**Background**

A college engineering team enters an autonomous snow plow contest and needs a robot that clears a paved walk unattended. One machine is built in the year, and it must run well before the contest so that the team can tune its steering. The course is marked by a magnetic strip stuck to the paving, 680 mm left of the machine's centre line. The maker is a small metal fabrication workshop.

**Goals**

- Clear at least 950 mm in one pass, with the snow cast left, cast right or pushed ahead.
- Push 440 N of snow at 0.9 m/s or more, and survive that load at one end of the blade.
- Follow dips of 20 mm in the paving.
- Survive striking a raised slab at full speed, and carry on without repair.
- Follow the strip without scraping it, and stop for obstacles ahead.
- Stop within 0.6 m on a radio command or a blow on a button at least 1.0 m above the ground. The button's mount takes 150 N from any side. No single electrical fault may prevent a stop.
- Plow for 30 minutes on one charge.

**Constraints**

- It travels on a trailer floor of 2.0 × 1.6 m and weighs no more than 200 kg.
- For loading, one person can bring the blade at least 70 mm clear of the ground, with no more than 120 N of effort. One person can also roll the machine when its power is dead. A strap point at the tail takes 1.5 kN.
- The supply is 24 V, to suit the team's charger.
- It works in falling snow and melt water, down to −10 °C.
- Nothing can be tooled for one machine, and two people assemble it with hand tools.
- Cost matters: this is a middle-priced machine, with standard bought parts wherever they exist.

# The design

**What the snow asks of the machine**

1. **Load cases.** A load of 440 N needs 440 × 0.165 / 2 = 36 N m at each 330 mm wheel. At the farther end of the skewed blade it acts 0.57 m off centre, so the blade mount must also hold 440 × 0.57 = 251 N m of twist. At 1.04 m/s, 150 kg carries 81 J. A rigid blade stopped within 5 mm would see about 16 kN, so the blade must yield.

**Three wheels, with the weight behind the blade**

2. **Layout.** Two driven wheels stand close behind the blade, and a caster swivels 685 mm behind their axle. Four driven wheels would grip better, but they scrub in every turn and need more drives or chains. Three wheels all stay on uneven paving without suspension. By estimate the drive wheels carry 85 % of the weight.

3. **Blade length.** The blade is 1,130 mm long and skews 20° either way, so it clears 1,130 × cos 20° = 1,062 mm. The tyres reach 465 mm from the centre line, and the lowered edge's nearer end reaches about 494 mm. With a blade under about 1,070 mm, one tyre would run on uncleared snow.

4. **Body.** A welded steel tub carries the loads and keeps the electrics dry. A tube frame would need separate panels and more fitting. The floor is 5 mm S235, the walls and shelf 3 mm, the hood 2 mm.

**Drives that stay out of the slush**

5. **Gearmotors.** Each wheel has a bought 24 V, 500 W wheelchair gearmotor with a 50:1 worm. At 70 % efficiency it gives 1.6 × 50 × 0.7 = 56 N m, rated at 55 N m, and 85 N m at the driver's 40 A limit. The pair pushes 2 × 55 / 0.165 = 667 N. At 3,000 rpm the speed is 1.04 m/s. Laid flat, the motors would hang below the floor in the spray. Upright, they pass through it, with brake and encoder inside the tub. A lever on each gear case frees its wheel, so a dead machine rolls.

6. **Wheel mounting.** Each gear case bolts to a folded 5 mm cradle and to the floor's wing. A keyed C45 hub carries the wheel. The 20 mm shaft sees about 625 N × 68 mm / 785 mm³ = 54 MPa at its step from the wheel's static load.

7. **Caster.** Two sealed 6206 bearings sit in a 6061 block under the tail deck. The fork's legs are 174 mm deep on a 110 mm width, too deep for the press brake, so two bent halves are welded at the crown.

**A blade that floats, tilts and trips**

8. **Float and tilt.** A rocker block tilts 5° each way, and the push beam floats on it from 11° up to 18° down. A rigid mount would ride on high spots. From its working angle the float has 5.9° left, so even without more tilt the trailing end, about 247 mm ahead of the hinge, can still drop 247 × sin 5.9° = 25 mm.

9. **Skew.** The 5 mm S355 pivot plate turns on a sleeve round an M16 bolt and is locked by a 12 mm pin at 75 mm radius. End load puts 251 / 0.075 = 3.35 kN on that pin, which is 3,350 / (12 × 5) = 56 MPa of bearing in the plate.

10. **Trip.** A shear pin would end the run at the first raised slab. Instead the blade folds forward by up to 75° against two springs and returns by itself. Their preload is 2 × 186 N × 0.108 m = 40 N m. Over the 76 to 89 mm between trip axis and edge, that is 450 to 530 N. Two rubber stops catch the returning blade. The blade is 3 mm S235, with a bolted 50 × 6 mm edge of 450 HB wear steel.

11. **Lifting.** An actuator would add a drive for a job done only at loading, so the blade is lifted by hand. Two helper springs give 2 × 150 N × 0.12 m = 36 N m, about half the plow's weight moment. A hook drops under the beam's carry pin by its own weight.

**Reading the strip, seeing ahead and stopping**

12. **Guide sensor.** On the blade, the sensor would move with every skew and trip. An aluminium boom holds it 682 mm left and ahead of the blade, and a slotted slide sets its height. The blade's edge comes no nearer to the strip than about 100 mm.

13. **Mast.** It carries the stop button at 1,153 mm and an obstacle sensor that looks over the blade.

14. **Stop circuit.** The button and the radio receiver each open both channels of a safety relay. The relay drops two contactors in series and both spring-applied brakes. It has four contacts: one for each contactor's coil, one in the brakes' feed and one in their return. With a single contact for the brakes, a fault there would let the machine coast. The brakes give 2 × 25 / 0.165 = 303 N. They also stop the armatures, about 0.0008 kg m² each as drawn, which act like 2 × 0.0008 × (50 / 0.165)² = 147 kg. That leaves 303 / 317 = 0.96 m/s² if the machine comes to 170 kg.

15. **Batteries.** Two sealed 12 V, 55 Ah lead-acid batteries stand behind the axle. Their 35 kg also holds the tail down, so no separate ballast uses up the mass limit. The hatch is 169 mm long in plan and passes a 138 mm battery; the tray lets each one slide under it.

**Leads.** The sensor lead runs through the boom rail. All hood leads end in one keyed plug under the hatch. Motor leads are 6 mm², battery leads 16 mm². There are no hoses.

**Making one machine**

- Plates: laser-cut, bent where needed, and welded. Tabs and slots locate the shelf.
- Hood and blade: rolled and bent from sheet.
- Pins, grooved bars, hubs, stem and sleeves: turned.
- Beam, boom, plain bars and rocker block: sawn, and drilled where needed.
- Caster block: milled, with both bearing seats bored in one setting.
- Motor caps: printed in PA12, since no mould would pay.
- Steel: painted or zinc-plated. Aluminium: bare.
- Bought: drives, wheels, tyre chains, bearings, controls, sensors, batteries, electrics and fasteners.

**Assembly and service**

1. Weld the tub, hood, beam, blade and boom; coat the steel.
2. Pin on the rocker, carry hook and beam, bolt on the pivot plate, and pin on the blade; hook on the springs.
3. Lift the gearmotors in from below; fit hubs and wheels.
4. Bolt on the caster, then clamp in the batteries.
5. Bolt on the boom, slide, post and guide sensor.
6. Build the electronics plate on the bench and screw it to the shelf.
7. Lower the hood, fit its five screws and plug it in.
8. Test both stop paths with the wheels raised.

Fuses, breaker and batteries are reached through the hatch.

**Check against the brief**

- Width 950 mm, cast left, right or ahead: met, 1,062 mm at full skew.
- Push 440 N: met by the drives, at 667 N. Grip on packed snow is to be tested: 150 × 9.81 × 0.85 × 0.4 = 500 N with the blade carried, and less with it down. At 0.3, common on packed snow, it is 375 N: a miss.
- Speed 0.9 m/s: 1.04 m/s at rated motor speed; to be tested under load.
- Load at one end: pin and plate hold it, at 3.35 of 34 kN in single shear and 56 MPa against a yield of 355 MPa; the whole mount is to be tested.
- Dip 20 mm: met on bare tyres, 25 mm. Tyre chains lift the hinge and use up part of that; to be tested with them on.
- Slab strike: to be tested.
- Strip following and obstacle stop: to be tested in snowfall, with the guide sensor set lower to make up for the chains' lift. Scraping: the edge passes about 100 mm from the strip, and the steering has to keep within that.
- Stop in 0.6 m: 1.04² / (2 × 0.96) = 0.56 m, which leaves 0.04 s for switching: not shown. Worm friction helps, but unless it proves enough, stronger brakes must go in; to be tested, and longer on ice. At a grip of 0.1 it is 1.04² / (2 × 9.81 × 0.85 × 0.1) = 0.65 m: a miss.
- Button height 1.0 m: met, 1,153 mm. Its 150 N blow: to be tested.
- Single fault: met by the circuit. There are two channels, two contactors and two brake contacts, and either one of a pair is enough for a stop. If the brakes' feed is bridged, their return still opens; if the return is earthed, the feed still opens. To be tested fault by fault.
- 30 minutes: 2 × 17 A plus 3 A from 55 Ah is 1.5 h nominal, less at so high a current and in the cold; to be tested.
- Trailer floor: met, about 1.70 × 1.37 m at the widest skew.
- Mass 200 kg: the working figure is 150 kg, but the machine may come nearer 170 kg; to be weighed.
- Blade clearance 70 mm: met, 88 mm at the lower end. Lifting force: about 85 N estimated, to be tested.
- Rolling when dead: freewheel levers fitted; effort to be tested.
- Strap point 1.5 kN: met; about 30 MPa at the lugs' welds, where S235 yields at 235, and at worst 1,500 × 115 / 4 / 167 = 258 MPa in the C45 pin, which yields at 340 if normalised.
- 24 V: met, two 12 V batteries in series. Weather and −10 °C: to be tested. The guide sensor's D-sub plug hangs outside unsealed: a miss, and a sealed connector must replace it.
- No tooling: met, no piece needs its own mould or die. Assembly by two people: to be tested. Cost: not costed; parts and hours must be priced before release.

**Weak spots, and what must still change**

- On slick ground the wheels can spin at full load, and the machine must take a narrower cut. A pair of chains for the 13 × 5.00-6 tyres comes with the machine as a kit, for this and for the stop on ice. They go on before it runs on packed snow or ice; the model shows bare tyres. These stand 19 mm from the cradles; push, stop and the chains' room there have to be tested.
- Full load at one blade end will slew the machine on packed snow, because the tyres cannot hold 251 N m of twist there. The controller must stop it when it leaves the strip, and the chains' hold has to be worked out.
- The trip force is only just above the working load: 450 N against 440 N. Stronger trip springs are needed, and the mount must be checked with them.
- The tail lifts at about 9.81 × 108 / 356 = 3 m/s². Full motor torque used as a brake on dry paving would exceed that, so the driver's 1.5 m/s² ramp must stay set.
- The returning blade is dangerous to hands, and nothing protects them yet: a miss. A one-way damper must slow it and a guard must cover the gap it closes. The damper's stroke, force and mounts, and the guard's shape over the whole 75° fold, have to be worked out so that the blade still trips freely.

The model below has neither the damper nor the guard, and it still has the weaker trip springs and the unsealed sensor plug. All four must be put right before the machine is released.

design.py (build123d, millimetres) builds the pieces and their assembly, and ends with product, the parts list, where each made piece names the folder of its shop programs. Its other words: bodies: what moves as one, the first standing still; joins: how the copies of a body hold; joints: a tree, each at 0 in the pose drawn; stops: copies that meet at the end of a range; couples: gears, screws, belts and cables; rolls: how it runs on the floor; springs: their two ends; cables: drawn only; order: each copy with the way it comes from, and how far; show: about six seconds of the product at work; along: threaded on before the wire is fixed; digs: goes into the ground; yearly: how many are made in a year; spec: the ratings, loads, sizes and flows of such a product; drives: what moves each axis; tools: tool points with their payload; unit: two parts of one bought reducer or screw. Part 1 of 4:

FILE: design.py
"""Three-wheeled autonomous snow plow. x points to the rear, y to the robot's right, z up."""

import functools
import math

from build123d import *


# Stance. Sizes of the chassis are measured square to its floor, with the axle at x = 0, z = AXLE_Z.
AXLE_Z = 165
PITCH = 3  # nose up; the tail deck is level
SLAB, PLATE, WALL, SKIN = 8, 5, 3, 2  # sheet thicknesses
CLEAR = {3: 3.4, 4: 4.5, 5: 5.5, 6: 6.6, 8: 9, 10: 11, 16: 16.5}  # clearance holes
PIN, PIN_HOLE, PIN_PLAY, PIN_END_PLAY = 12, 12.2, 0.07, 1
PIN_HEAD, PIN_HEAD_H, PIN_TIP = 20, 4, 4
CLIP_GROOVE, CLIP_T, PIN_WASHER = 10, 1.2, 2.5  # DIN 6799 clip, ISO 7089 washer
PANEL_HOLE = 22.3  # IEC 60947-5-1 panel hole
GROMMET_HOLE, GROMMET_LEAD, GROMMET_Y = 20, 6, 4  # two leads pass through its skin
CLINCH_HOLE = 8.7  # self-clinching nut M6

# Tub
FRONT, REAR, HALF = -63, 440, 274
INSIDE = HALF - WALL
FLOOR_Z = 280
UNDER_Z = FLOOR_Z - PLATE
WING_FRONT, WING_REAR, WING_TIP, WING_Y = -72, 115, 165, 322
FRONT_TOP, REAR_TOP = 560, 600
SHELF_Z, SHELF_ARM, SHELF_BAR, SHELF_STRIP = 430, 18, 55, (127, 158)
SHELF_BAY, SHELF_WINDOW = 165, (215, 415)  # x of the openings for motors and leads
TABS, TAB, TAB_PROUD, TAB_PLAY = (-35, 90, 215, 340), 35, 1.5, 0.4
FITTING_SCREWS = ((232, 370), (175, 395))  # y, z in the front wall, on both sides
ISOLATOR_AT, BOND_AT, SOCKET_AT = (338, 372), (338, 370), (10, 505)
DECK_Z, DECK_TIP, DECK_TIP_HALF, DECK_HEEL = 367, 742, 55, 6  # level with the ground
BRACE_Y, BRACE_TIP, BRACE_DROP = 70, 610, 108  # its heel meets the floor
DRAIN, DRAIN_AT, INLET_AT = 8, (425, 230), (390, -190)
HITCH_AT, HITCH_R, HITCH_ROOT, HITCH_Y = (472, 252), 18, 400, 55

# Hood and lid
NOSE_R, CROWN_Z, CREST_R = 180, 807, 20
SLOPE, SLOPE_Z = 33, 606  # SLOPE_Z: the inside of the rear corner
NOSE_LAP, REAR_LAP = 515, 560
LAP_GAP, RIM_GAP, TAPE_W, TAPE_T = 2, 3, 9, 4.5  # room at the rear lap and over the sides, and the foam tape there
HOOD_REAR = REAR + LAP_GAP
NOSE_X, NOSE_Z = FRONT - SKIN + NOSE_R, CROWN_Z - NOSE_R
HOOD_SCREW_Z, HOOD_SCREWS = 535, (-240, 0, 240)
HOOD_HOLE, HOOD_WASHER = 8.5, (6.4, 18, 1.6)  # the screws float under ISO 7093 washers
CLEAT_AT, CLEAT_W, CLEAT_GAP = (407, 530), 30, 0.3
CLEAT_FOOT, CLEAT_LEAD, CLEAT_BEVEL = 20, 1.2, 15  # its bevelled tip leads it in, and its length lets it spring to the side
# On the slope, x runs downhill and is 0 at the rear corner.
LID_X, LID_Y, LID_R = (-286, -42), (-228, 168), 15
HATCH_X, HATCH_Y, HATCH_R = (-261, -60), (-210, 150), 10
SEAL_T, SEAL_W = 6.35, 9  # 1/4 inch foam
HINGE_X, HINGE_L, HINGE_LEAF, HINGE_T, KNUCKLE, KNUCKLE_L, HINGE_PIN = -289, 380, 16, 1, 4.5, 20, 2.5
LID_MID = sum(LID_Y) / 2
LATCH_X, LATCH_HOLE = -80, 19.2
LID_OPEN = 138.5  # its handle leans on the mast plate
CONTROL_Y, SELECTOR_X, START_X, TOGGLE_X, TOGGLE_HOLE = 222, -265, -100, -52, 6.3
AERIAL_AT, AERIAL_HOLE = (-308, 186), 12.3
AERIAL_H, WHIP_L, WHIP_LEAN = 26, 130, (-20, 33)
LEAD_AT = (-25, -45)
MAST_LEAD_AT, VENT_AT = (21, -30), (19, 24)  # degrees ahead of the crown and y, inside the mast
VENT_BORE, VENT_HOLE = 32, 36  # 8 cm2, to EN 62485-2 for these batteries on boost charge

# Mast
MAST_W, MAST_D, MAST_TOP = 118, 105, 1075
MAST_SLOT_Y, MAST_SLOT_Z, MAST_SLOT_W = 25, (865, 1068), 7
MAST_TOE, SADDLE_GAP = 8, 0.3
SADDLE_FRONT, SADDLE_TOP, STEP_SCREW = -70, 815, (-60, 47)
FOOT_X, FOOT_SHOULDER, FOOT_SCREW, TONGUE_L, TONGUE_W = 85, 128, (120, 40), 66, 90
MAST_PLATE, MAST_PLATE_Z, MAST_PLATE_SLOTS = (246, 144), 980, ((68, 48), (68, -48))
CAP_X, CAP_L, CAP_TOP, CAP_DROP, CAP_SCREW_Z = 60, 80, 1103, 90, 1063
CAP_LEG = (4.8, MAST_D - 0.3)  # x of its legs inside the mast
CAP_W = MAST_W - 2 * WALL - 0.8
LEGEND_T, STOP_HEAD, STOP_TRAVEL = 1.5, 60, 5
STOP_BOX, STOP_BOX_H, STOP_BOX_LID, STOP_BOX_WALL, STOP_GLAND = 68, 58, 14, 2.5, 20
EYE, EYE_D, EYE_NOSE, EYE_Z, EYE_EAR_Y, EYE_EAR_T = 84, 62, 20, 962, 48, 4  # obstacle sensor

# Yellow bar
BAR_L, BAR_LEG, BAR_X, BAR_TOP = 702, 55, -80, 463
BAR_SCREW_Y, BAR_SCREW_Z, BAR_HOLE = 215, 432, (38, 330)
BAR_SPACER = (CLEAR[8], 22, FRONT - BAR_X)  # bore, outside, length

# Boom
RAIL_W, RAIL_H, RAIL_TOP, RAIL_FRONT, RAIL_REAR = 32, 45, 608, -729, 432
RAIL_Y, RAIL_Z, RAIL_SCREWS = -HALF - RAIL_W / 2, RAIL_TOP - RAIL_H / 2, (-14, 381)
RAIL_SLEEVE = (CLEAR[8], 14, RAIL_W)  # bore, outside, length
TUBE, OUTRIGGER_Y, STAY_REACH = 32, -706, 394
OUTRIGGER_L = -HALF - RAIL_W - OUTRIGGER_Y
STAY_L = (STAY_REACH - TUBE / math.sqrt(2)) * math.sqrt(2)
GUSSET_SIDE, GUSSET_LAND = 428, 30
TREAD, TREAD_H, TREAD_PITCH, TREAD_EDGE = (20, 3), 1.2, 27, 18
BRACKET_Y, BRACKET_Z, BRACKET_T = (-711, -566), (520, 666), 6
POST_Y, SLIDE, SLIDE_Z, SLIDE_SCREWS = -682, 25, (393, 598), (530, 565)
SLOT_MOUTH, SLOT_LIP, SLOT_W, SLOT_DEEP, SLOT_FLOOR, SLIDE_BORE = 6.2, 2, 11, 8, 4, 4.2
POST, POST_Z, POST_STUDS, STUD_L, STUD_IN = 30, (8, 516), (430, 490), 50, 7.2
GUIDE, GUIDE_Z, GUIDE_SCREWS = (30, 165, 25), 20.5, (-6.5, 6.5)  # 50 over the paving for a raised strip; the slide takes it down to 21
GUIDE_PLUG = (10, 32)  # M8 plug of its lead
LEAD_CLIP, LEAD_CLIP_H, BOOM_CLIP_Y, POST_CLIP_Z = 19, 5.5, -364, 150
PLUG_AT, PLUG_DIP, PLUG_HALF = (506, -280, 335), 43, 42  # the sensor's plug hangs by the rear corner
BUNG_T, BUNG_SQUEEZE, BUNG_SLIT, RAIL_LEAD, RAIL_LEAD_UP = 8, 0.6, 1, 6, 11
SLIDE_X = RAIL_FRONT - BRACKET_T - SLIDE / 2
POST_X = SLIDE_X - (SLIDE + POST) / 2

# Drives. A gearmotor's own origin lies on the axle, in the plane of its worm
MOTOR_X, MOTOR_Y, MOTOR_D, MOTOR_HOLE, RATIO = 50, 205, 90, 94, 50
CASE_FACE = WING_Y - PLATE - MOTOR_Y
CASE_SCREWS, PAD_SCREWS, PAD_Y = (72, 64), (-45, -5, 60), 298
PILOT, SHAFT, SHAFT_STEP, SHAFT_END = 40, 20, 130, 184
MOTOR_FOOT, MOTOR_TOP, SHIELD, MOTOR_TAIL = 106, 255, 14, 6
OUTPUT_BEARINGS, WORM_BEARINGS, TOP_BEARING = (-31, 92), (-42, 70), 243
BRAKE_D, BRAKE_L, BRAKE_PCD, BRAKE_KEY, BRAKE_KEY_AT, BRAKE_SINK = 46, 25, 40, (2, 6), (-1.8, 0, 4.5), 6.8
CASE_BACK, LEVER_L, LEVER_SPINDLE, LEVER_RISE, LEVER_THROW = -37, 140, 10, 28, 45  # freewheel lever
RING_LIFT, SET_SCREW_Z, SET_SCREW_L, READER_SEAT = 0.5, 14, 4, 7
OUTPUT_RACE, WORM_RACE, TOP_RACE = (25, 52, 15), (12, 32, 10), (10, 26, 8)  # bearings 6205, 6201 and 6000
ENCODER_PLATE, READER_SCREWS, CAP_SCREWS = 78, ((27.7, -14), (27.7, 14)), ((-19, -27), (-19, 27))
MOTOR_CAP_H, MOTOR_CAP_WALL, MOTOR_CAP_GAP, MOTOR_CAP_SLOT, MOTOR_CAP_BOSS = 53, 2.5, 0.3, (14, 38), 9
COLLAR_D, COLLAR_T = 108, 6
CRADLE_D, CRADLE_Z, CRADLE_LOBE, CRADLE_LOBE_Z = 92, 145, 50, 115
HUB_D, HUB_L, HUB_FLANGE, HUB_FACE, HUB_FLANGE_T, HUB_BORE_L, HUB_RECESS = 44, 66, 96, 57, 10, 56, 32
WHEEL_PCD, KEY, KEY_L, KEY_SHAFT, KEY_HUB = 71, 6, 32, 3.5, 2.8  # DIN 6885
HUB_Y = MOTOR_Y + SHAFT_STEP
RIM_Y = HUB_Y + HUB_FACE
RIM_BEAD, RIM_FLANGE, RIM_W, RIM_MID, RIM_DISC, RIM_PCD = 152, 188, 90, 11, 4, 114
TYRE_D, TYRE_W, LUG_H, LUG_ROWS = 2 * AXLE_Z, 120, 10, 18

# Caster, measured from the ground and from its swivel
CASTER_X, TRAIL, CASTER_D, CASTER_W, CASTER_HUB, CASTER_AXLE = 685, 55, 260, 85, 75, 16
BLOCK, BLOCK_R, BLOCK_SCREWS = (110, 100, 48), 3, (84, 70)
BLOCK_Z = DECK_Z - PLATE - BLOCK[2]
SWIVEL_BEARING, SWIVEL_GAP, SWIVEL_BORE = (30, 62, 16), 11, 55  # bearing 6206
SWIVEL_STACK = 2 * SWIVEL_BEARING[2] + SWIVEL_GAP
FORK_TOP, FORK_W, FORK_R, FORK_CROWN, FORK_EYE, FORK_SCREWS = 283, 110, 16, 72, 21, (36, 30)
STEM_FLANGE, STEM_FLANGE_H, STEM_NECK, STEM_PILOT, STEM_PILOT_H = 72, 26, 37, 16, 4
STEM_GROOVE, STEM_GROOVE_W, STEM_CLIP_T = 28.6, 1.6, 1.5  # DIN 471 circlip
STEM_SEAT = BLOCK_Z - FORK_TOP
STEM_STEP, STEM_TOP = STEM_SEAT + SWIVEL_STACK, STEM_SEAT + BLOCK[2] - 0.7
INNER_SPACER, OUTER_SPACER = (30.1, STEM_NECK, SWIVEL_GAP), (SWIVEL_BORE, 61.8, SWIVEL_GAP)  # bore, outside, length
AXLE_SPACER = (16.5, 24, (FORK_W - 2 * PLATE - CASTER_HUB) / 2)
PEG_D, PEG_WALL, PEG_L, PEG_AT = 28, 2, 113, (42, 172)

# Push beam, under the nose
FLOAT_AT, FLOAT_DOWN, FLOAT_UP = (-10, 120), 18, 11  # a low hinge, so that the push hardly presses the edge down
TILT_Z, TILT = 140, 5  # on the centre line, so that the edge lies flat at each skew
PLOW_FLOAT, PLOW_TILT = -12.1, 3.3
BEAM_W, BEAM_H, BEAM_R, BEAM_FRONT, BEAM_REAR = 80, 40, 5, -370, -80  # EN 10219 hollow section
ROCKER, ROCKER_Z, ROCK_PLAY = (80, 77, 50), 105, 0.5
BUSH_D, BUSH_L, BUSH_FLANGE, BUSH_T = 14, 12, 20, 1  # ISO 3547 flanged bush
TILT_SPAN, FORK_SPAN = ROCKER[0] + 2 * (BUSH_T + ROCK_PLAY + SLAB), BEAM_W + 2 * SLAB
FORK_FRONT, FORK_BOSS, FORK_TAIL, FORK_HORN = -170, 18, 105, 120
CHEEK_Y, CHEEK_NOSE, CHEEK_BELLY, CHEEK_EDGE = 20, 145, 90, 20
CHEEK_Z = TILT_Z + (ROCKER_Z + ROCKER[2] - TILT_Z + (CHEEK_Y + PLATE) * math.sin(math.radians(TILT))) / math.cos(math.radians(TILT))
CARRY_AT, CARRY_OPEN, CARRY_STOP, CARRY_HANDLE, CARRY_TOE = (-120, 240), 15, 30, (8, 75), 9  # the carry hook
HITCH_SPAN = 2 * (HITCH_Y + PLATE)
HANDLE_L, STOP_BAR_L, CARRY_PIN_L = HITCH_SPAN + 4, HITCH_SPAN + 10, HITCH_SPAN + 16
SKEW_X, SKEW, INDEX_R, GUIDE_R = -335, 20, 75, 115
TURN_PLAY, SLOT_PLAY, SLEEVE_PROUD = 0.3, 0.8, 3
INDEX_GRIP, INDEX_PULL = 50, 70
HINGE_SLEEVE = (PIN_HOLE, 22, 2 * (HITCH_Y - ROCK_PLAY))
PIVOT_SLEEVE = (CLEAR[16], 24, BEAM_H + SLEEVE_PROUD + PLATE + SLOT_PLAY)
GUIDE_SLEEVE = (10.5, 16, PIVOT_SLEEVE[2])
INDEX_SLEEVE = (PIN_HOLE, 22, INDEX_GRIP - PLATE - 0.5)
HITCH_PLAY = 0.4
HITCH_GRIP = HITCH_SPAN + PIN_WASHER + HITCH_PLAY
TILT_GRIP, HINGE_GRIP = (plates + PIN_WASHER + PIN_END_PLAY for plates in (TILT_SPAN, FORK_SPAN))
TRIP_GRIP = 2 * PLATE + 1 + PIN_WASHER + PIN_END_PLAY
PIVOT_WASHER, GUIDE_WASHER = (17, 50, 3), (10.5, 30, 2.5)  # ISO 7093

# Pivot plate and blade: x runs rearward from the skew pivot, square to the blade
TABLE_Z = AXLE_Z + BEAM_H / 2 + PLATE
TABLE_W, TABLE_DROP, TABLE_FRONT, TABLE_SIDE, TABLE_REAR, TABLE_REAR_W = 288, 60, -68, 112, 140, 140
TABLE_R = 8  # inside radius of its two bends
TABLE_TAB, TABLE_TAB_DROP = 158, 17  # the flanges run on aft for the springs
TRIP_AT, TRIP = (-50, 150), 75  # the blade folds until it lies on its face, and its edge slides over what it struck
RIB_Y = TABLE_W / 2 + 1
RIB_BACK, RIB_TOE = ((-48, 82), (-14, 106), (-2, 196), (-12, 262), (-60, 335), (-130, 360)), 3
TRIP_PEG_X, STOP_PEG_L = -2, 35
SPRING_Y, SPRING_TOP, SPRING_LOW, SPRING_PIN_Y = 178, (-45, 275), (140, 155), TABLE_W / 2 - 2 * PLATE
HOOK_GROOVE, HOOK_GROOVE_W, HOOK_END = 10, 6, 15
SPRING_BAR_L, SPRING_PIN_L = 2 * (SPRING_Y + HOOK_END), SPRING_Y + HOOK_END - SPRING_PIN_Y
SPRING_D, SPRING_WIRE, SPRING_COILS, SPRING_STRETCH = 40, 5, 28, 35  # 40 N m of preload; stout enough for the whole trip
HELPER_D, HELPER_WIRE, HELPER_COILS, HELPER_STRETCH = 24, 3, 42, 72  # the two lift-assist springs carry about half of the plow
HELPER_X, HELPER_Y, HELPER_Z = 220, BEAM_W / 2 + SPRING_PIN_L - HOOK_END, FLOAT_AT[1] + FORK_HORN
HELPER_BAR_L = 2 * (HELPER_Y + HOOK_END)
HOOK_REACH, HELPER_REACH = ((HOOK_GROOVE + wire) / 2 + 0.1 for wire in (SPRING_WIRE, HELPER_WIRE))
SPRING_L, HELPER_L = math.dist(SPRING_TOP, SPRING_LOW) + 2 * HOOK_REACH, HELPER_X - FLOAT_AT[0] + 2 * HELPER_REACH
BLADE_L, BLADE_R, BLADE_CENTRE, BLADE_FROM, BLADE_TO = 1130, 172, (-256, 203), -28, 66
BLADE_T, BLADE_TOE, BLADE_BROW, LIP_ANGLE, LIP_L, LIP_CORNER = WALL, 45, 14, 100, 22, 16
BUFFER_D, BUFFER_L, BUFFER_PLATE, BUFFER_STUD, BUFFER_SQUEEZE = 40, 40, 2, 23, 2  # the blade's back rests on two rubber stops, which catch it after a trip
BUFFER_X, BUFFER_Y, BUFFER_RISE = BLADE_CENTRE[0] + BLADE_R - BUFFER_SQUEEZE + BUFFER_L, 100, 28  # high enough for the rubber to bulge
BUFFER_LUG_FOOT, BUFFER_LUG_R = 56, 22
BLADE_SCREWS, BLADE_SCREW_IN = (-18, 58), 14  # degrees round the curve, at the right end
EDGE_W, EDGE_T, EDGE_OUT, EDGE_SCREW_UP, EDGE_PITCH, EDGE_SCREWS, EDGE_SQUARE = 50, 6, 14, 14, 150, 8, 8.5
EDGE_BEVEL = 4.5  # 45 degrees on its back

# Batteries and electrics
BATTERY, TERMINAL = (229, 138, 208), (92, 42)  # BCI group 22NF; tray and clamps take its 240 x 140 envelope
BATTERY_X, BATTERY_PITCH = 287, 149  # crosswise under the hatch, far enough aft to hold the tail down in a stop
BATTERY_Z = FLOOR_Z + SKIN
BATTERY_TOP = BATTERY_Z + BATTERY[2]
TRAY, CLAMP = (250, 25, 340), (294, 18, 40)  # a channel's width, depth and length
TRAY_X, ROD_Y, ROD_L = 262, 50, 240
PACKING, PACKING_Z = (200, 18, 12), 295  # foam takes up the slack at the lips of the tray, and between the batteries
DECKPLATE_X, DECKPLATE_Y, DECKPLATE_T = (-35, 215, 425), (128, 250), 6  # a U, open over the batteries
LEAD_WINDOW = ((-10, 30), (-5, 120))
STANDOFF_X, STANDOFF_Y, STANDOFF_H, STANDOFF_STUD = (-20, 200, 385), 141, 80, 12
DECKPLATE_Z = SHELF_Z + WALL + STANDOFF_H
EAR_T, LUG_T, CONTACTOR_H, CONTACTOR_STUD = 3, 0.8, 58, 14
UNITS = {  # place on the electronics plate, and fixing screws about that place
    "driver": ((120, 60), [(x, y) for x in (-62, 62) for y in (-62, 62)]),
    "controller": ((325, -197), [(x, y) for x in (-84, 84) for y in (-36, 36)]),
    "receiver": ((40, -190), [(0, -50), (0, 50)]),
    "safety relay": ((115, -190), [(0, -50), (0, 50)]),
    "hood socket": ((190, -200), [(0, -42), (0, 42)]),
    "first contactor": ((240, 195), [(0, -35), (0, 35)]),
    "second contactor": ((165, 195), [(0, -35), (0, 35)]),
    "control fuse": ((298, 195), [(0, -33), (0, 33)]),
    "breaker": ((348, 195), [(0, -38), (0, 38)]),
    "charge fuse": ((400, 195), [(0, -33), (0, 33)]),
}
HOOD_SOCKET_H, HOOD_PLUG_H = 26, 44
BOARD, BOARD_T, BOARD_AT, BOARD_SCREWS, BOARD_HOLE, BOARD_POST = (140, 84), 1.6, (140, -68), (130, 74), 3.2, 10
BOARD_ROW, HEADER_H = 33, 12
BOARD_PLUGS = {  # pitch, poles and place of each header; no two are alike, and each has coding keys
    "converter": (5.08, 3, -49, BOARD_ROW), "brakes": (5.08, 4, -25, BOARD_ROW), "relay contacts": (3.81, 5, -1, BOARD_ROW),
    "contactors": (5.08, 5, 25, BOARD_ROW), "supply": (5.08, 2, 50, BOARD_ROW),
    "receiver": (3.81, 6, -45, -BOARD_ROW), "relay inputs": (3.81, 8, -12, -BOARD_ROW), "hood": (3.81, 7, 23, -BOARD_ROW), "controller": (3.81, 3, 49, -BOARD_ROW),
}

SIDES = (-1, 1)  # left, right
LOW, HIGH = (Align.CENTER, Align.CENTER, Align.MIN), (Align.CENTER, Align.CENTER, Align.MAX)


def sin(angle):
    return math.sin(math.radians(angle))


def cos(angle):
    return math.cos(math.radians(angle))


def tan(angle):
    return math.tan(math.radians(angle))


def polar(centre, radius, angle):
    return centre[0] + radius * cos(angle), centre[1] + radius * sin(angle)


def swung(centre, offset, angle):
    """Where a point at offset from centre lies after a turn about +y, in x and z."""
    return centre[0] + offset[0] * cos(angle) + offset[1] * sin(angle), centre[1] - offset[0] * sin(angle) + offset[1] * cos(angle)


def grid(size, centre=(0, 0)):
    return [(centre[0] + i * size[0] / 2, centre[1] + j * size[1] / 2) for i in SIDES for j in SIDES]


def both_sides(half):
    return half + [(x, -y) for x, y in reversed(half)]


# Folded sheet. A fold is (thickness, start, heading, steps), seen in x and z, with all bends along y.
# A step is a flat length, or (angle, inside radius); a positive angle turns toward the upper face.
def stations(fold):
    """For each step: the point and heading of the underside where it begins, and the same for the end."""
    t, point, heading, steps = fold
    out = [(point, heading)]
    for step in steps:
        if isinstance(step, tuple):
            angle, radius = step
            arm = radius + t if angle > 0 else -radius
            point = polar(polar(point, arm, heading + 90), -arm, heading + angle + 90)
            heading += angle
        else:
            point = polar(point, step, heading)
        out.append((point, heading))
    return out


def section(fold):
    marks = stations(fold)
    with BuildSketch() as sketch:
        with BuildLine():
            for lift in (0, fold[0]):
                for step, (a, way), (b, next_way) in zip(fold[3], marks, marks[1:]):
                    ends = polar(a, lift, way + 90), polar(b, lift, next_way + 90)
                    if isinstance(step, tuple):
                        TangentArc(*ends, tangent=(cos(way), sin(way)))
                    else:
                        Line(*ends)
            for point, way in (marks[0], marks[-1]):
                Line(point, polar(point, fold[0], way + 90))
        make_face()
    return sketch.sketch


def channel(width, depth, t, radius):
    """A U with its web on z = 0."""
    leg = depth - radius - t
    return t, (-width / 2, depth), -90, [leg, (90, radius), width - 2 * (radius + t), (90, radius), leg]


CREST_X = HOOD_REAR - (CROWN_Z - SKIN - SLOPE_Z) / tan(SLOPE)
CREST_RUN, CORNER_RUN = (CREST_R - SKIN) * tan(SLOPE / 2), SKIN * tan(45 - SLOPE / 2)
HOOD_FOLD = (SKIN, (FRONT, NOSE_LAP), 90, [
    NOSE_Z - NOSE_LAP, (-90, NOSE_R - SKIN), CREST_X - CREST_RUN - NOSE_X, (-SLOPE, CREST_R - SKIN),
    (HOOD_REAR - CREST_X) / cos(SLOPE) - CREST_RUN - CORNER_RUN, (SLOPE - 90, SKIN), SLOPE_Z - CORNER_RUN - REAR_LAP])
TAPE_FOLD = (TAPE_T, (FRONT + TAPE_T, FRONT_TOP), 90, [
    NOSE_Z - FRONT_TOP, *[(step[0], step[1] - TAPE_T) if isinstance(step, tuple) else step for step in HOOD_FOLD[3][1:5]]])
FOOT_FOLD = (WALL, (FOOT_X, CROWN_Z), 0, [CREST_X + (SKIN - WALL) * tan(SLOPE / 2) - FOOT_X, (-SLOPE, WALL), TONGUE_L])
BLADE_FOLD = (BLADE_T, polar(polar(BLADE_CENTRE, BLADE_R, BLADE_FROM), BLADE_TOE, BLADE_FROM - 90), BLADE_FROM + 90, [
    BLADE_TOE, (BLADE_TO - BLADE_FROM, BLADE_R - BLADE_T), BLADE_BROW, (-LIP_ANGLE, WALL), LIP_L])
CRADLE_FOLD = channel(WING_REAR - WING_FRONT, CRADLE_D, PLATE, PLATE)
MAST_FOLD = channel(MAST_W, MAST_D, WALL, WALL)
CAP_FOLD = channel(CAP_W, CAP_DROP, WALL, WALL)
FORK_FOLD = channel(FORK_W, FORK_TOP - CASTER_D / 2 + FORK_EYE, PLATE, FORK_R)
TABLE_FOLD = channel(TABLE_W, TABLE_DROP, PLATE, TABLE_R)
TRAY_FOLD = channel(TRAY[0], TRAY[1], SKIN, SKIN)
CLAMP_FOLD = channel(CLAMP[0], CLAMP[1], WALL, WALL)

# Frames
UP, DOWN, FORE, AFT, LEFT, RIGHT = (0, 0, 1), (0, 0, -1), (-1, 0, 0), (1, 0, 0), (0, -1, 0), (0, 1, 0)


def at(frame, point, z=UP, x=None):
    """A place in a frame, with the piece's own z and x along the given ways."""
    return frame * Plane(point, x_dir=x or (RIGHT if abs(z[0]) > 0.5 else AFT), z_dir=z).location


def out(side):
    return (0, side, 0)


def on_nose(angle, y):
    """On the outside of the hood, so many degrees ahead of its crown."""
    return Pos(NOSE_X, y, NOSE_Z) * Rot(0, -angle, 0) * Pos(0, 0, NOSE_R)


def on_face(angle):
    """On the blade's face at its right end, so many degrees round the curve; z points out of the face."""
    x, z = polar(BLADE_CENTRE, BLADE_R - BLADE_T, angle)
    return at(GROUND, (x, BLADE_L / 2 - BLADE_SCREW_IN, z), (-cos(angle), 0, -sin(angle)), RIGHT)


GROUND = Location()
CHASSIS = Pos(0, 0, AXLE_Z) * Rot(0, PITCH, 0) * Pos(0, 0, -AXLE_Z)
ON_SLOPE = Pos(HOOD_REAR + SKIN, 0, SLOPE_Z + CORNER_RUN) * Rot(0, SLOPE, 0)
PANEL = CHASSIS * ON_SLOPE
CASTER = Pos(CASTER_X, 0, 0)
BLADE = CHASSIS * Pos(SKEW_X, 0, 0) * Rot(0, 0, SKEW)
ON_TOE = Pos(BLADE_FOLD[1][0], 0, BLADE_FOLD[1][1]) * Rot(0, -BLADE_FOLD[2], 0)
MOTOR = {s: CHASSIS * Pos(MOTOR_X, s * MOTOR_Y, AXLE_Z) for s in SIDES}
AXLE = {s: at(CHASSIS, (0, s * MOTOR_Y, AXLE_Z), out(s)) for s in SIDES}
RIM = {s: at(CHASSIS, (0, s * RIM_Y, AXLE_Z), out(s)) for s in SIDES}
ELECTRICS = CHASSIS * Pos(0, 0, DECKPLATE_Z + DECKPLATE_T)
DECK_ROOT = (REAR + (DECK_Z - AXLE_Z) * sin(PITCH)) / cos(PITCH)
RODS = [(BATTERY_X, s * ROD_Y) for s in SIDES]
STANDOFFS = [(x, s * STANDOFF_Y) for x in STANDOFF_X for s in SIDES]
UNIT_SCREWS = [(x + i, y + j) for (x, y), screws in UNITS.values() for i, j in screws]
BRAKE_SCREWS = [polar((0, 0), BRAKE_PCD / 2, a) for a in (60, 180, 300)]
WHEEL_SCREWS = [polar((0, 0), WHEEL_PCD / 2, a) for a in (0, 90, 180, 270)]
EDGE_HOLES = [(EDGE_SCREW_UP, (k - (EDGE_SCREWS - 1) / 2) * EDGE_PITCH) for k in range(EDGE_SCREWS)]
HORN = (FLOAT_AT[0], HELPER_Z)
STOP_BARS = [swung(FLOAT_AT, (FORK_TAIL - 10, FORK_BOSS + PIN / 2), -FLOAT_DOWN), (CARRY_AT[0] + CARRY_STOP, CARRY_AT[1])]
ROCKER_BORES = [at(GROUND, (s * ROCKER[0] / 2, 0, TILT_Z - ROCKER_Z), (s, 0, 0)) for s in SIDES] + [
    at(GROUND, (0, s * ROCKER[1] / 2, FLOAT_AT[1] - ROCKER_Z), out(s)) for s in SIDES]
STOP_PEG = swung(TRIP_AT, (TRIP_PEG_X - TRIP_AT[0], TABLE_Z - TABLE_DROP - PIN / 2 - TRIP_AT[1]), TRIP)
SPRING_WAY = tuple(Vector(SPRING_TOP[0] - SPRING_LOW[0], 0, SPRING_TOP[1] - SPRING_LOW[1]).normalized())
TREADS = [(TREAD_EDGE + i * TREAD_PITCH, TREAD_EDGE + j * TREAD_PITCH, 45 if (i + j) % 2 else -45)
          for i in range(GUSSET_SIDE // TREAD_PITCH) for j in range(GUSSET_SIDE // TREAD_PITCH)
          if (i + j) * TREAD_PITCH + 2 * TREAD_EDGE < GUSSET_SIDE + GUSSET_LAND - 1.4 * TREAD_EDGE]


# ---------------------------------------------------------------- tub
def make_floor():
    with BuildPart() as floor:
        with BuildSketch():
            Polygon(*both_sides([(WING_FRONT, -WING_Y), (WING_REAR, -WING_Y), (WING_TIP, -HALF), (REAR, -HALF)]), align=None)
            with Locations(*[(MOTOR_X, s * MOTOR_Y) for s in SIDES]):
                Circle(MOTOR_HOLE / 2, mode=Mode.SUBTRACT)
            with Locations(*[(x, s * PAD_Y) for x in PAD_SCREWS for s in SIDES]):
                Circle(CLEAR[8] / 2, mode=Mode.SUBTRACT)
            with Locations(*RODS):
                Circle(CLEAR[6] / 2, mode=Mode.SUBTRACT)
            with Locations(*[(DRAIN_AT[0], s * DRAIN_AT[1]) for s in SIDES]):
                Circle(DRAIN / 2, mode=Mode.SUBTRACT)  # melt water leaves at the low corners
            with Locations(INLET_AT):
                Circle(VENT_HOLE / 2, mode=Mode.SUBTRACT)
        extrude(amount=PLATE)
    return floor.part


def side_plate(round_holes):
    """Its top follows the inside of the hood, with room for the foam tape."""
    marks = [(polar(point, RIM_GAP, way - 90), way) for point, way in stations(HOOD_FOLD)[1:5]]
    corner = (REAR, marks[-1][0][1] - (REAR - marks[-1][0][0]) * tan(SLOPE))
    with BuildPart() as side:
        with BuildSketch():
            with BuildLine():
                Polyline(marks[-1][0], corner, (REAR, FLOOR_Z), (FRONT, FLOOR_Z), (FRONT, FRONT_TOP), (FRONT + RIM_GAP, FRONT_TOP), marks[0][0])
                for step, (a, way), (b, _) in zip(HOOD_FOLD[3][1:], marks, marks[1:]):
                    if isinstance(step, tuple):
                        TangentArc(a, b, tangent=(cos(way), sin(way)))
                    else:
                        Line(a, b)
            make_face()
            with Locations(*[(x, SHELF_Z + WALL / 2) for x in TABS]):
                Rectangle(TAB + TAB_PLAY, WALL + TAB_PLAY, mode=Mode.SUBTRACT)
            for point, diameter in [(CLEAT_AT, HOOD_HOLE), *round_holes]:
                with Locations(point):
                    Circle(diameter / 2, mode=Mode.SUBTRACT)
        extrude(amount=WALL)
    return side.part


def make_left_side():
    return side_plate([(BOND_AT, CLEAR[5]), *[((x, RAIL_Z), CLEAR[8]) for x in RAIL_SCREWS]])


def make_right_side():
    return side_plate([(ISOLATOR_AT, PANEL_HOLE)])


def make_front_wall():
    with BuildPart() as wall:
        with BuildSketch():
            with Locations((0, (FLOOR_Z + FRONT_TOP) / 2)):
                Rectangle(2 * INSIDE, FRONT_TOP - FLOOR_Z)
            with Locations(*[(y, HOOD_SCREW_Z) for y in HOOD_SCREWS]):
                Circle(CLINCH_HOLE / 2, mode=Mode.SUBTRACT)
            with Locations(*[(s * BAR_SCREW_Y, BAR_SCREW_Z) for s in SIDES]):
                Circle(CLEAR[8] / 2, mode=Mode.SUBTRACT)
            with Locations(*[(s * y, z) for y, z in FITTING_SCREWS for s in SIDES]):
                Circle(CLEAR[5] / 2, mode=Mode.SUBTRACT)
        extrude(amount=WALL)
    return wall.part


def make_rear_wall():
    with BuildPart() as wall:
        with BuildSketch():
            with Locations((0, (FLOOR_Z + REAR_TOP) / 2)):
                Rectangle(2 * INSIDE, REAR_TOP - FLOOR_Z)
            with Locations(SOCKET_AT):
                Circle(PANEL_HOLE / 2, mode=Mode.SUBTRACT)
        extrude(amount=WALL)
    return wall.part


def make_shelf():
    """A frame round the batteries and the motors; its tabs stand through the sides."""
    front, rear, arm = FRONT + WALL, REAR - WALL, INSIDE - SHELF_ARM
    inner, outer = SHELF_STRIP
    with BuildPart() as shelf:
        with BuildSketch():
            Polygon(*both_sides([(front, -outer), (SHELF_BAY, -outer), (SHELF_BAY, -arm), (front, -arm), (front, -INSIDE), (rear, -INSIDE), (rear, -inner),
                                 (front + SHELF_BAR, -inner)]), align=None)
            with Locations(*[(x, s * INSIDE) for x in TABS for s in SIDES]):
                Rectangle(TAB, 2 * (WALL + TAB_PROUD))
            with Locations(*[(sum(SHELF_WINDOW) / 2, s * (outer + arm) / 2) for s in SIDES]):
                RectangleRounded(SHELF_WINDOW[1] - SHELF_WINDOW[0], arm - outer, 20, mode=Mode.SUBTRACT)
            with Locations(*STANDOFFS):
                Circle(CLEAR[6] / 2, mode=Mode.SUBTRACT)
        extrude(amount=WALL)
    return shelf.part


def cradle_axle(side):
    return -side * (WING_FRONT + WING_REAR) / 2


def cradle(side):
    """The gear case bolts to its web; the open slot takes the case's pilot."""
    x = cradle_axle(side)
    with BuildPart() as part:
        with BuildSketch(Plane.XZ.offset(-CRADLE_Z)):
            add(section(CRADLE_FOLD))
        extrude(amount=CRADLE_Z - UNDER_Z)
        with BuildSketch():
            with Locations((x, CRADLE_Z)):
                RectangleRounded(2 * CRADLE_LOBE, 2 * (CRADLE_Z - CRADLE_LOBE_Z), 10)
        extrude(amount=PLATE)
        with BuildSketch():
            with Locations((x, CRADLE_LOBE_Z)):
                SlotCenterToCenter(2 * (AXLE_Z - CRADLE_LOBE_Z), PILOT + 0.5, rotation=90)
            with Locations(*grid(CASE_SCREWS, (x, AXLE_Z))):
                Circle(CLEAR[8] / 2)
        extrude(amount=PLATE, mode=Mode.SUBTRACT)
    return part.part


def make_right_cradle():
    return cradle(1)


def make_left_cradle():
    with BuildPart() as part:
        add(mirror(cradle(1), about=Plane.YZ, mode=Mode.PRIVATE))
    return part.part


def make_hinge_cheek():
    """The beam rises to the edge of its nose, and the rocker tilts to its lower edge"""
    throat, nose = (swung(FLOAT_AT, (-reach, AXLE_Z + BEAM_H / 2 - FLOAT_AT[1]), FLOAT_UP) for reach in (FLOAT_AT[0] - BEAM_REAR - SLAB, CHEEK_NOSE))
    tail = HELPER_X + CHEEK_EDGE
    with BuildPart() as cheek:
        with BuildSketch() as outline:
            Polygon((WING_FRONT, UNDER_Z), (nose[0], CARRY_AT[1] + CHEEK_EDGE), nose, throat, (throat[0], CHEEK_Z), (CHEEK_BELLY, CHEEK_Z),
                    (tail, HELPER_Z - PIN), (tail, UNDER_Z), align=None)
            fillet(outline.vertices().filter_by(lambda v: v.Y < UNDER_Z - 1), PLATE)
            with Locations((HELPER_X, HELPER_Z), *STOP_BARS):
                Circle(PIN_HOLE / 2, mode=Mode.SUBTRACT)
            with Locations(CARRY_AT):
                Circle((HINGE_SLEEVE[1] + TURN_PLAY) / 2, mode=Mode.SUBTRACT)
        extrude(amount=PLATE)
    return cheek.part


def make_tilt_ear():
    """The two ears and the two cheeks make a box under the floor"""
    with BuildPart() as ear:
        with BuildSketch():
            Rectangle(2 * CHEEK_Y, UNDER_Z - TILT_Z, align=(Align.CENTER, Align.MIN))
            Circle(CHEEK_Y)
            Circle(PIN_HOLE / 2, mode=Mode.SUBTRACT)
        extrude(amount=SLAB)
    return ear.part


def round_bar(length, grooves=()):
    with BuildPart() as bar:
        Cylinder(PIN / 2, length, align=LOW)
        for z in grooves:
            with Locations((0, 0, z)):
                Cylinder(PIN, HOOK_GROOVE_W, mode=Mode.SUBTRACT)
                Cylinder(HOOK_GROOVE / 2, HOOK_GROOVE_W)
    return bar.part


def make_stop_bar():
    return round_bar(STOP_BAR_L)


def make_helper_bar():
    return round_bar(HELPER_BAR_L, [HOOK_END, HELPER_BAR_L - HOOK_END])


def make_hitch_lug():
    x, z = HITCH_AT
    with BuildPart() as lug:
        with BuildSketch():
            with BuildLine():
                Polyline((x, z + HITCH_R), (REAR + PLATE, UNDER_Z), (HITCH_ROOT, UNDER_Z), (HITCH_ROOT, z), (REAR, z - HITCH_R), (x, z - HITCH_R))
                ThreePointArc((x, z - HITCH_R), (x + HITCH_R, z), (x, z + HITCH_R))
            make_face()
            with Locations(HITCH_AT):
                Circle(PIN_HOLE / 2, mode=Mode.SUBTRACT)
        extrude(amount=PLATE)
    return lug.part


def make_tail_deck():
    with BuildPart() as deck:
        with BuildSketch():
            Polygon(*both_sides([(DECK_ROOT, -HALF), (DECK_ROOT + DECK_HEEL, -HALF), (DECK_TIP, -DECK_TIP_HALF)]), align=None)
            with Locations(*grid(BLOCK_SCREWS, (CASTER_X, 0))):
                Circle(CLEAR[8] / 2, mode=Mode.SUBTRACT)
        extrude(amount=PLATE)
    return deck.part


def make_tail_brace():
    top, root = DECK_Z - PLATE, DECK_ROOT - PLATE * tan(PITCH)
    heel = root - BRACE_DROP * tan(PITCH)
    with BuildPart() as brace:
        with BuildSketch():
            Polygon((root, top), (heel, top - BRACE_DROP), (heel + 10, top - BRACE_DROP), (BRACE_TIP, top - 8), (BRACE_TIP, top), align=None)
        extrude(amount=PLATE)
    return brace.part


# ---------------------------------------------------------------- hood, lid and mast
def span(xs, ys, radius, grow=0):
    """A rounded rectangle between two x and two y."""
    with BuildSketch() as sketch:
        with Locations((sum(xs) / 2, sum(ys) / 2)):
            RectangleRounded(xs[1] - xs[0] + 2 * grow, ys[1] - ys[0] + 2 * grow, radius + grow)
    return sketch.sketch


def make_hood():
    with BuildPart() as hood:
        with BuildSketch(Plane.XZ):
            add(section(HOOD_FOLD))
        extrude(amount=HALF, both=True)
        with BuildSketch(Plane(ON_SLOPE)):
            add(span(HATCH_X, HATCH_Y, HATCH_R))
            for point, diameter in (((SELECTOR_X, CONTROL_Y), PANEL_HOLE), ((START_X, CONTROL_Y), PANEL_HOLE), ((TOGGLE_X, CONTROL_Y), TOGGLE_HOLE),
                                    (AERIAL_AT, AERIAL_HOLE), (LEAD_AT, GROMMET_HOLE)):
                with Locations(point):
                    Circle(diameter / 2)
        extrude(amount=-SKIN, mode=Mode.SUBTRACT)
        for place, diameter in ((MAST_LEAD_AT, GROMMET_HOLE), (VENT_AT, VENT_HOLE)):
            with Locations(on_nose(*place)):
                Hole(diameter / 2, 2 * SKIN)
        with Locations(*[(FOOT_SCREW[0], s * FOOT_SCREW[1], CROWN_Z) for s in SIDES]):
            Hole(CLEAR[6] / 2, 2 * SKIN)
        with Locations(*[at(GROUND, (FRONT - SKIN, y, HOOD_SCREW_Z), FORE) for y in HOOD_SCREWS]):
            Hole(HOOD_HOLE / 2, 2 * SKIN)
    return hood.part


def cleat_blank():
    x0, x1, low = CLEAT_AT[0] - CLEAT_W / 2, CLEAT_AT[0] + CLEAT_W / 2, CLEAT_AT[1] - CLEAT_FOOT
    with BuildPart() as cleat:
        with BuildSketch():
            Polygon((x0, low), (x1, low), *[(x, SLOPE_Z + (HOOD_REAR - x) * tan(SLOPE)) for x in (x1, x0)], align=None)
            with Locations(CLEAT_AT):
                Circle(CLINCH_HOLE / 2, mode=Mode.SUBTRACT)
        extrude(amount=WALL)
    return cleat.part


def make_hood_cleat():
    with BuildPart() as cleat:
        add(cleat_blank())
        tip = cleat.faces().sort_by(Axis.Y)[0]
        chamfer(tip.edges().filter_by(Axis.X), CLEAT_LEAD, CLEAT_LEAD / tan(CLEAT_BEVEL), reference=tip)
    return cleat.part


def make_lid():
    with BuildPart() as lid:
        with BuildSketch() as outline:
            with Locations((sum(LID_X) / 2, LID_MID)):
                Rectangle(LID_X[1] - LID_X[0], LID_Y[1] - LID_Y[0])
            fillet(outline.vertices().group_by(Axis.X)[0], 3)
            fillet(outline.vertices().group_by(Axis.X)[-1], LID_R)
            with Locations((LATCH_X, LID_MID)):
                Circle(LATCH_HOLE / 2, mode=Mode.SUBTRACT)
        extrude(amount=SKIN)
    return lid.part


def make_lid_seal():
    """Soft EPDM foam; the lid squeezes it by 29 %"""
    with BuildPart() as seal:
        with BuildSketch():
            add(span(HATCH_X, HATCH_Y, HATCH_R, SEAL_W + 1))
            add(span(HATCH_X, HATCH_Y, HATCH_R, 1), mode=Mode.SUBTRACT)
        extrude(amount=SEAL_T)
    return seal.part


def saddle(x, gap=0):
    """The height at x of an edge that sits on the hood's nose."""
    return NOSE_Z + math.sqrt((NOSE_R + gap) ** 2 - (NOSE_X - x) ** 2)


def make_mast():
    """Own x is across, y is the height and z runs rearward."""
    with BuildPart() as mast:
        with BuildSketch(Plane.XZ.offset(-MAST_TOP)):
            add(section(MAST_FOLD))
        extrude(amount=MAST_TOP - saddle(MAST_TOE, SADDLE_GAP))
        with BuildSketch(Plane.YZ):
            with Locations((NOSE_Z, NOSE_X)):
                Circle(NOSE_R + SADDLE_GAP)
            with Locations((CROWN_Z + WALL, FOOT_X - SADDLE_GAP)):
                Rectangle(MAST_D, MAST_D, align=(Align.MAX, Align.MIN))  # it stands on the foot here
            with Locations((CAP_SCREW_Z, CAP_X)):
                Circle(CLEAR[6] / 2)
        extrude(amount=MAST_W, both=True, mode=Mode.SUBTRACT)
        with BuildSketch():
            with Locations(*[(s * MAST_SLOT_Y, sum(MAST_SLOT_Z) / 2) for s in SIDES]):
                SlotOverall(MAST_SLOT_Z[1] - MAST_SLOT_Z[0], MAST_SLOT_W, rotation=90)
            with Locations(*[(s * EYE_EAR_Y, EYE_Z) for s in SIDES]):
                Circle(CLEAR[5] / 2)
        extrude(amount=WALL, mode=Mode.SUBTRACT)
    return mast.part


def make_mast_saddle():
    toe = FRONT - SKIN + 1
    with BuildPart() as cheek:
        with BuildSketch():
            with BuildLine():
                Polyline((MAST_D, saddle(MAST_D)), (MAST_D, SADDLE_TOP), (SADDLE_FRONT, SADDLE_TOP), (SADDLE_FRONT, saddle(toe)), (toe, saddle(toe)))
                ThreePointArc((toe, saddle(toe)), (0, saddle(0)), (MAST_D, saddle(MAST_D)))
            make_face()
        extrude(amount=WALL)
    return cheek.part


def make_mast_step():
    with BuildPart() as step:
        with BuildSketch():
            Rectangle(-SADDLE_FRONT, MAST_W + 2 * WALL, align=(Align.MAX, Align.CENTER))
            with Locations(*[(STEP_SCREW[0], s * STEP_SCREW[1]) for s in SIDES]):
                Circle(CLEAR[5] / 2, mode=Mode.SUBTRACT)
        extrude(amount=WALL)
    return step.part


def make_mast_foot():
    with BuildPart() as foot:
        with BuildSketch(Plane.XZ):
            add(section(FOOT_FOLD))
        extrude(amount=TONGUE_W / 2, both=True)
        with Locations(((FOOT_X + FOOT_SHOULDER) / 2, 0, CROWN_Z)):
            Box(FOOT_SHOULDER - FOOT_X, MAST_W, WALL, align=LOW)
        with Locations(*[(FOOT_SCREW[0], s * FOOT_SCREW[1], CROWN_Z + WALL) for s in SIDES]):
            Hole(CLEAR[6] / 2, 2 * WALL)
    return foot.part


def make_mast_plate():
    with BuildPart() as plate:
        with BuildSketch():
            RectangleRounded(*MAST_PLATE, 2)
            with Locations(*MAST_PLATE_SLOTS):
                SlotOverall(16, 5, rotation=90, mode=Mode.SUBTRACT)
        extrude(amount=WALL)
    return plate.part


def make_mast_cap():
    """Own y runs rearward and z down. Its legs fill the mast from web to plate, so that a slap can't turn it about its screws."""
    fore, aft = (x - CAP_X for x in CAP_LEG)
    neck = CAP_TOP - MAST_TOP
    with BuildPart() as cap:
        with BuildSketch(Plane.XZ):
            add(section(CAP_FOLD))
        extrude(amount=MAST_D, both=True)
        with BuildSketch(Plane.YZ):
            with Locations((0, neck / 2)):
                Rectangle(CAP_L, neck)
            with Locations((fore, neck)):
                Rectangle(aft - fore, CAP_DROP, align=Align.MIN)
            with Locations((0, CAP_TOP - CAP_SCREW_Z)):
                Circle(CLINCH_HOLE / 2, mode=Mode.SUBTRACT)
        extrude(amount=MAST_W, both=True, mode=Mode.INTERSECT)
        Hole(PANEL_HOLE / 2, 2 * WALL)
    return cap.part


def make_yellow_bar():
    """Own x runs forward along the top leg, y down the other."""
    with BuildPart() as bar:
        with BuildSketch():
            Rectangle(BAR_LEG, PLATE, align=Align.MIN)
            Rectangle(PLATE, BAR_LEG, align=Align.MIN)
        extrude(amount=BAR_L / 2, both=True)
        with Locations(*[Location((0, BAR_TOP - BAR_SCREW_Z, s * BAR_SCREW_Y), (0, 90, 0)) for s in SIDES],
                       *[Location((BAR_HOLE[0], 0, s * BAR_HOLE[1]), (90, 0, 0)) for s in SIDES]):
            Cylinder(CLEAR[8] / 2, 4 * PLATE, mode=Mode.SUBTRACT)
    return bar.part


# ---------------------------------------------------------------- boom
def box_tube(w, h, ends, holes=(), radius=0):
    """Along z between two ends. A hole is (z, diameter, "x" or "y") and goes through both walls."""
    with BuildPart() as tube:
        with BuildSketch(Plane.XY.offset(ends[0])):
            if radius:
                RectangleRounded(w, h, radius)
                RectangleRounded(w - 2 * WALL, h - 2 * WALL, radius - WALL, mode=Mode.SUBTRACT)
            else:
                Rectangle(w, h)
                Rectangle(w - 2 * WALL, h - 2 * WALL, mode=Mode.SUBTRACT)
        extrude(amount=ends[1] - ends[0])
        for z, diameter, across in holes:
            with Locations(Location((0, 0, z), (0, 90, 0) if across == "x" else (90, 0, 0))):
                Cylinder(diameter / 2, w + h, mode=Mode.SUBTRACT)
    return tube.part


RAIL_HOLES = [(x, RAIL_SLEEVE[1], "x") for x in RAIL_SCREWS]
POST_HOLES = [(z, CLEAR[5], "x") for z in POST_STUDS] + [(GUIDE_Z + z, CLEAR[4], "x") for z in GUIDE_SCREWS]
BEAM_HOLES = [(CARRY_AT[0], PIN_HOLE, "x"), (SKEW_X, PIVOT_SLEEVE[1], "y"), (SKEW_X + INDEX_R, INDEX_SLEEVE[1], "y"), (SKEW_X + GUIDE_R, GUIDE_SLEEVE[1], "y")]


def make_boom_rail():
    return box_tube(RAIL_W, RAIL_H, (RAIL_FRONT, RAIL_REAR), RAIL_HOLES)


def make_rail_sleeve():
    """It keeps the bolt from crushing the rail"""
    return sleeve(*RAIL_SLEEVE, edge=0)


def make_rail_bung():
    """It closes an end of the rail. Its slit opens round the sensor's lead, once the M8 plug has been drawn through the rail"""
    with BuildPart() as bung:
        with BuildSketch():
            RectangleRounded(RAIL_W - 2 * WALL + BUNG_SQUEEZE, RAIL_H - 2 * WALL + BUNG_SQUEEZE, 1)
            with Locations((0, RAIL_LEAD_UP)):
                Circle(RAIL_LEAD / 2, mode=Mode.SUBTRACT)
                Rectangle(BUNG_SLIT, RAIL_H, align=(Align.CENTER, Align.MIN), mode=Mode.SUBTRACT)
        extrude(amount=BUNG_T)
    return bung.part


def make_outrigger():
    return box_tube(TUBE, TUBE, (0, OUTRIGGER_L))


def make_boom_stay():
    with BuildPart() as stay:
        add(box_tube(TUBE, TUBE, (-STAY_L / 2 - TUBE, STAY_L / 2 + TUBE)))
        for end in SIDES:
            split(bisect_by=Plane((0, 0, end * STAY_L / 2), z_dir=(-1, 0, end)), keep=Keep.BOTTOM)
    return stay.part


GUSSET_OUTLINE = [(0, 0), (GUSSET_SIDE, 0), (GUSSET_SIDE, GUSSET_LAND), (GUSSET_LAND, GUSSET_SIDE), (0, GUSSET_SIDE)]

def make_boom_gusset():
    """Tread plate: the studs are embossed"""
    long, wide = TREAD[0] + 2 * TREAD_H, TREAD[1] + 2 * TREAD_H
    with BuildPart() as gusset:
        with BuildSketch():
            Polygon(*GUSSET_OUTLINE, align=None)
        extrude(amount=SKIN)
        for z, mode in ((SKIN, Mode.ADD), (0, Mode.SUBTRACT)):
            with Locations(*[Location((x, y, z), (0, 0, a)) for x, y, a in TREADS]):
                Wedge(long, TREAD_H, wide, TREAD_H, TREAD_H, long - TREAD_H, wide - TREAD_H, rotation=(90, 0, 0),
                      align=(Align.CENTER, Align.MIN, Align.CENTER), mode=mode)
    return gusset.part


def make_post_bracket():
    with BuildPart() as bracket:
        with BuildSketch():
            add(span(BRACKET_Y, BRACKET_Z, 2))
            with Locations(*[(POST_Y, z) for z in SLIDE_SCREWS]):
                Circle(CLEAR[5] / 2, mode=Mode.SUBTRACT)
        extrude(amount=BRACKET_T)
    return bracket.part


def slide_outline():
    """A 25 x 25 profile with a 6 mm T-slot in each face."""
    face = SLIDE / 2
    half = [(face, -face), (face, -SLOT_MOUTH / 2), (face - SLOT_LIP, -SLOT_MOUTH / 2), (face - SLOT_LIP, -SLOT_W / 2),
            (face - SLOT_DEEP + (SLOT_W - SLOT_FLOOR) / 2, -SLOT_W / 2), (face - SLOT_DEEP, -SLOT_FLOOR / 2)]
    quarter = both_sides(half)[:-1]
    return [(x * c - y * s, x * s + y * c) for c, s in ((1, 0), (0, 1), (-1, 0), (0, -1)) for x, y in quarter]


def make_post_slide():
    with BuildPart() as slide:
        with BuildSketch(Plane.XY.offset(SLIDE_Z[0])):
            Polygon(*slide_outline(), align=None)
            Circle(SLIDE_BORE / 2, mode=Mode.SUBTRACT)
        extrude(amount=SLIDE_Z[1] - SLIDE_Z[0])
    return slide.part


def make_post():
    with BuildPart() as post:
        with BuildSketch(Plane.XY.offset(POST_Z[0])):
            Rectangle(POST, POST)
        extrude(amount=POST_Z[1] - POST_Z[0])
        for z, diameter, _ in POST_HOLES:
            with Locations(at(GROUND, (POST / 2, 0, z), AFT)):
                Hole(diameter / 2)
    return post.part


# ---------------------------------------------------------------- hubs and caster
def turned(profile):
    """A solid of revolution about z, from (radius, z) points."""
    with BuildPart() as part:
        with BuildSketch(Plane.XZ):
            Polygon(*profile, align=None)
        revolve(axis=Axis.Z)
    return part.part


def sleeve(bore, outside, length, edge=0.5):
    with BuildPart() as part:
        Cylinder(outside / 2, length, align=LOW)
        if edge:
            chamfer(part.edges().filter_by(GeomType.CIRCLE), edge)
        Cylinder(bore / 2, length, align=LOW, mode=Mode.SUBTRACT)
    return part.part


def make_hub():
    with BuildPart() as hub:
        Cylinder(HUB_D / 2, HUB_L, align=LOW)
        with Locations((0, 0, HUB_FACE)):
            Cylinder(HUB_FLANGE / 2, HUB_FLANGE_T, align=HIGH)
        with Locations((0, 0, HUB_L)):
            CounterBoreHole(SHAFT / 2, HUB_RECESS / 2, HUB_L - HUB_BORE_L)
        rims = hub.edges().filter_by(GeomType.CIRCLE)
        chamfer([e for e in rims if e.radius > HUB_D or e.center().Z in (0, HUB_L)], 0.5)
        with BuildSketch():
            Rectangle(SHAFT / 2 + KEY_HUB, KEY, align=(Align.MIN, Align.CENTER))  # keyway
            with Locations(*WHEEL_SCREWS):
                Circle(8 / 2)  # tapped M8
        extrude(amount=HUB_FACE, mode=Mode.SUBTRACT)
    return hub.part


def make_hub_washer():
    return sleeve(CLEAR[8], HUB_RECESS - 2, PLATE, edge=0)


def make_encoder_plate():
    with BuildPart() as plate:
        with BuildSketch():
            Circle(ENCODER_PLATE / 2)
            Circle(6, mode=Mode.SUBTRACT)
            with Locations(*READER_SCREWS, *CAP_SCREWS):
                Circle(3 / 2, mode=Mode.SUBTRACT)  # tapped M3
        extrude(amount=WALL)
        with Locations(*[(x, y, WALL) for x, y in BRAKE_SCREWS]):
            CounterSinkHole(CLEAR[3] / 2, BRAKE_SINK / 2, counter_sink_angle=90)
    return plate.part


def make_motor_cap():
    """It keeps melt water off the brake and the encoder"""
    with BuildPart() as cap:
        with Locations((0, 0, MOTOR_CAP_GAP)):
            Cylinder(MOTOR_D / 2, MOTOR_CAP_H - MOTOR_CAP_GAP, align=LOW)
        fillet(cap.edges().sort_by(Axis.Z)[-1], 3)
        Cylinder(MOTOR_D / 2 - MOTOR_CAP_WALL, MOTOR_CAP_H - MOTOR_CAP_WALL, align=LOW, mode=Mode.SUBTRACT)
        with Locations(*[(x, y, BRAKE_L + WALL) for x, y in CAP_SCREWS]):
            Cylinder(MOTOR_CAP_BOSS / 2, MOTOR_CAP_H - BRAKE_L - WALL, align=LOW)
            Cylinder(CLEAR[3] / 2, MOTOR_CAP_H, align=LOW, mode=Mode.SUBTRACT)
        with Locations((MOTOR_D / 2, 0, 0)):
            Box(4 * MOTOR_CAP_WALL, *MOTOR_CAP_SLOT, align=LOW, mode=Mode.SUBTRACT)
    return cap.part


def make_motor_collar():
    """Foam that closes the floor round the motor"""
    return sleeve(MOTOR_D, COLLAR_D, COLLAR_T, edge=0)


def make_caster_block():
    with BuildPart() as block:
        with BuildSketch():
            RectangleRounded(*BLOCK[:2], BLOCK_R)
            Circle(SWIVEL_BORE / 2, mode=Mode.SUBTRACT)
            with Locations(*grid(BLOCK_SCREWS)):
                Circle(CLEAR[8] / 2, mode=Mode.SUBTRACT)
        extrude(amount=BLOCK[2])
        Cylinder(SWIVEL_BEARING[1] / 2, SWIVEL_STACK, align=LOW, mode=Mode.SUBTRACT)  # seat of both bearings, H7
        chamfer(block.faces().sort_by(Axis.Z)[0].edges().filter_by(GeomType.CIRCLE).sort_by(SortBy.RADIUS)[-1], 0.5)
    return block.part


def make_bearing_retainer():
    with BuildPart() as plate:
        with BuildSketch():
            RectangleRounded(*BLOCK[:2], BLOCK_R)
            Circle(SWIVEL_BORE / 2, mode=Mode.SUBTRACT)
            with Locations(*grid(BLOCK_SCREWS)):
                Circle(CLEAR[8] / 2, mode=Mode.SUBTRACT)
        extrude(amount=WALL)
    return plate.part


def make_caster_stem():
    with BuildPart() as stem:
        Cylinder(STEM_PILOT / 2, STEM_PILOT_H, align=HIGH)
        for diameter, top in ((STEM_FLANGE, STEM_FLANGE_H), (STEM_NECK, STEM_SEAT), (SWIVEL_BEARING[0], STEM_TOP)):
            Cylinder(diameter / 2, top, align=LOW)
        rims = stem.edges().filter_by(GeomType.CIRCLE)
        chamfer([e for e in rims if e.radius in (STEM_FLANGE / 2, STEM_PILOT / 2) and e.center().Z in (-STEM_PILOT_H, STEM_FLANGE_H)], 1.5)
        chamfer(stem.edges().filter_by(GeomType.CIRCLE).sort_by(Axis.Z)[-1], 0.5)
        with Locations((0, 0, STEM_STEP)):
            Cylinder(STEM_NECK / 2, STEM_GROOVE_W, align=LOW, mode=Mode.SUBTRACT)
            Cylinder(STEM_GROOVE / 2, STEM_GROOVE_W, align=LOW)
        with Locations(*grid(FORK_SCREWS)):
            Cylinder(8 / 2, STEM_FLANGE_H, align=LOW, mode=Mode.SUBTRACT)  # tapped M8
    return stem.part


def make_bar_spacer():
    return sleeve(*BAR_SPACER)


def make_inner_spacer():
    return sleeve(*INNER_SPACER)


def make_outer_spacer():
    return sleeve(*OUTER_SPACER)


def make_axle_spacer():
    return sleeve(*AXLE_SPACER)
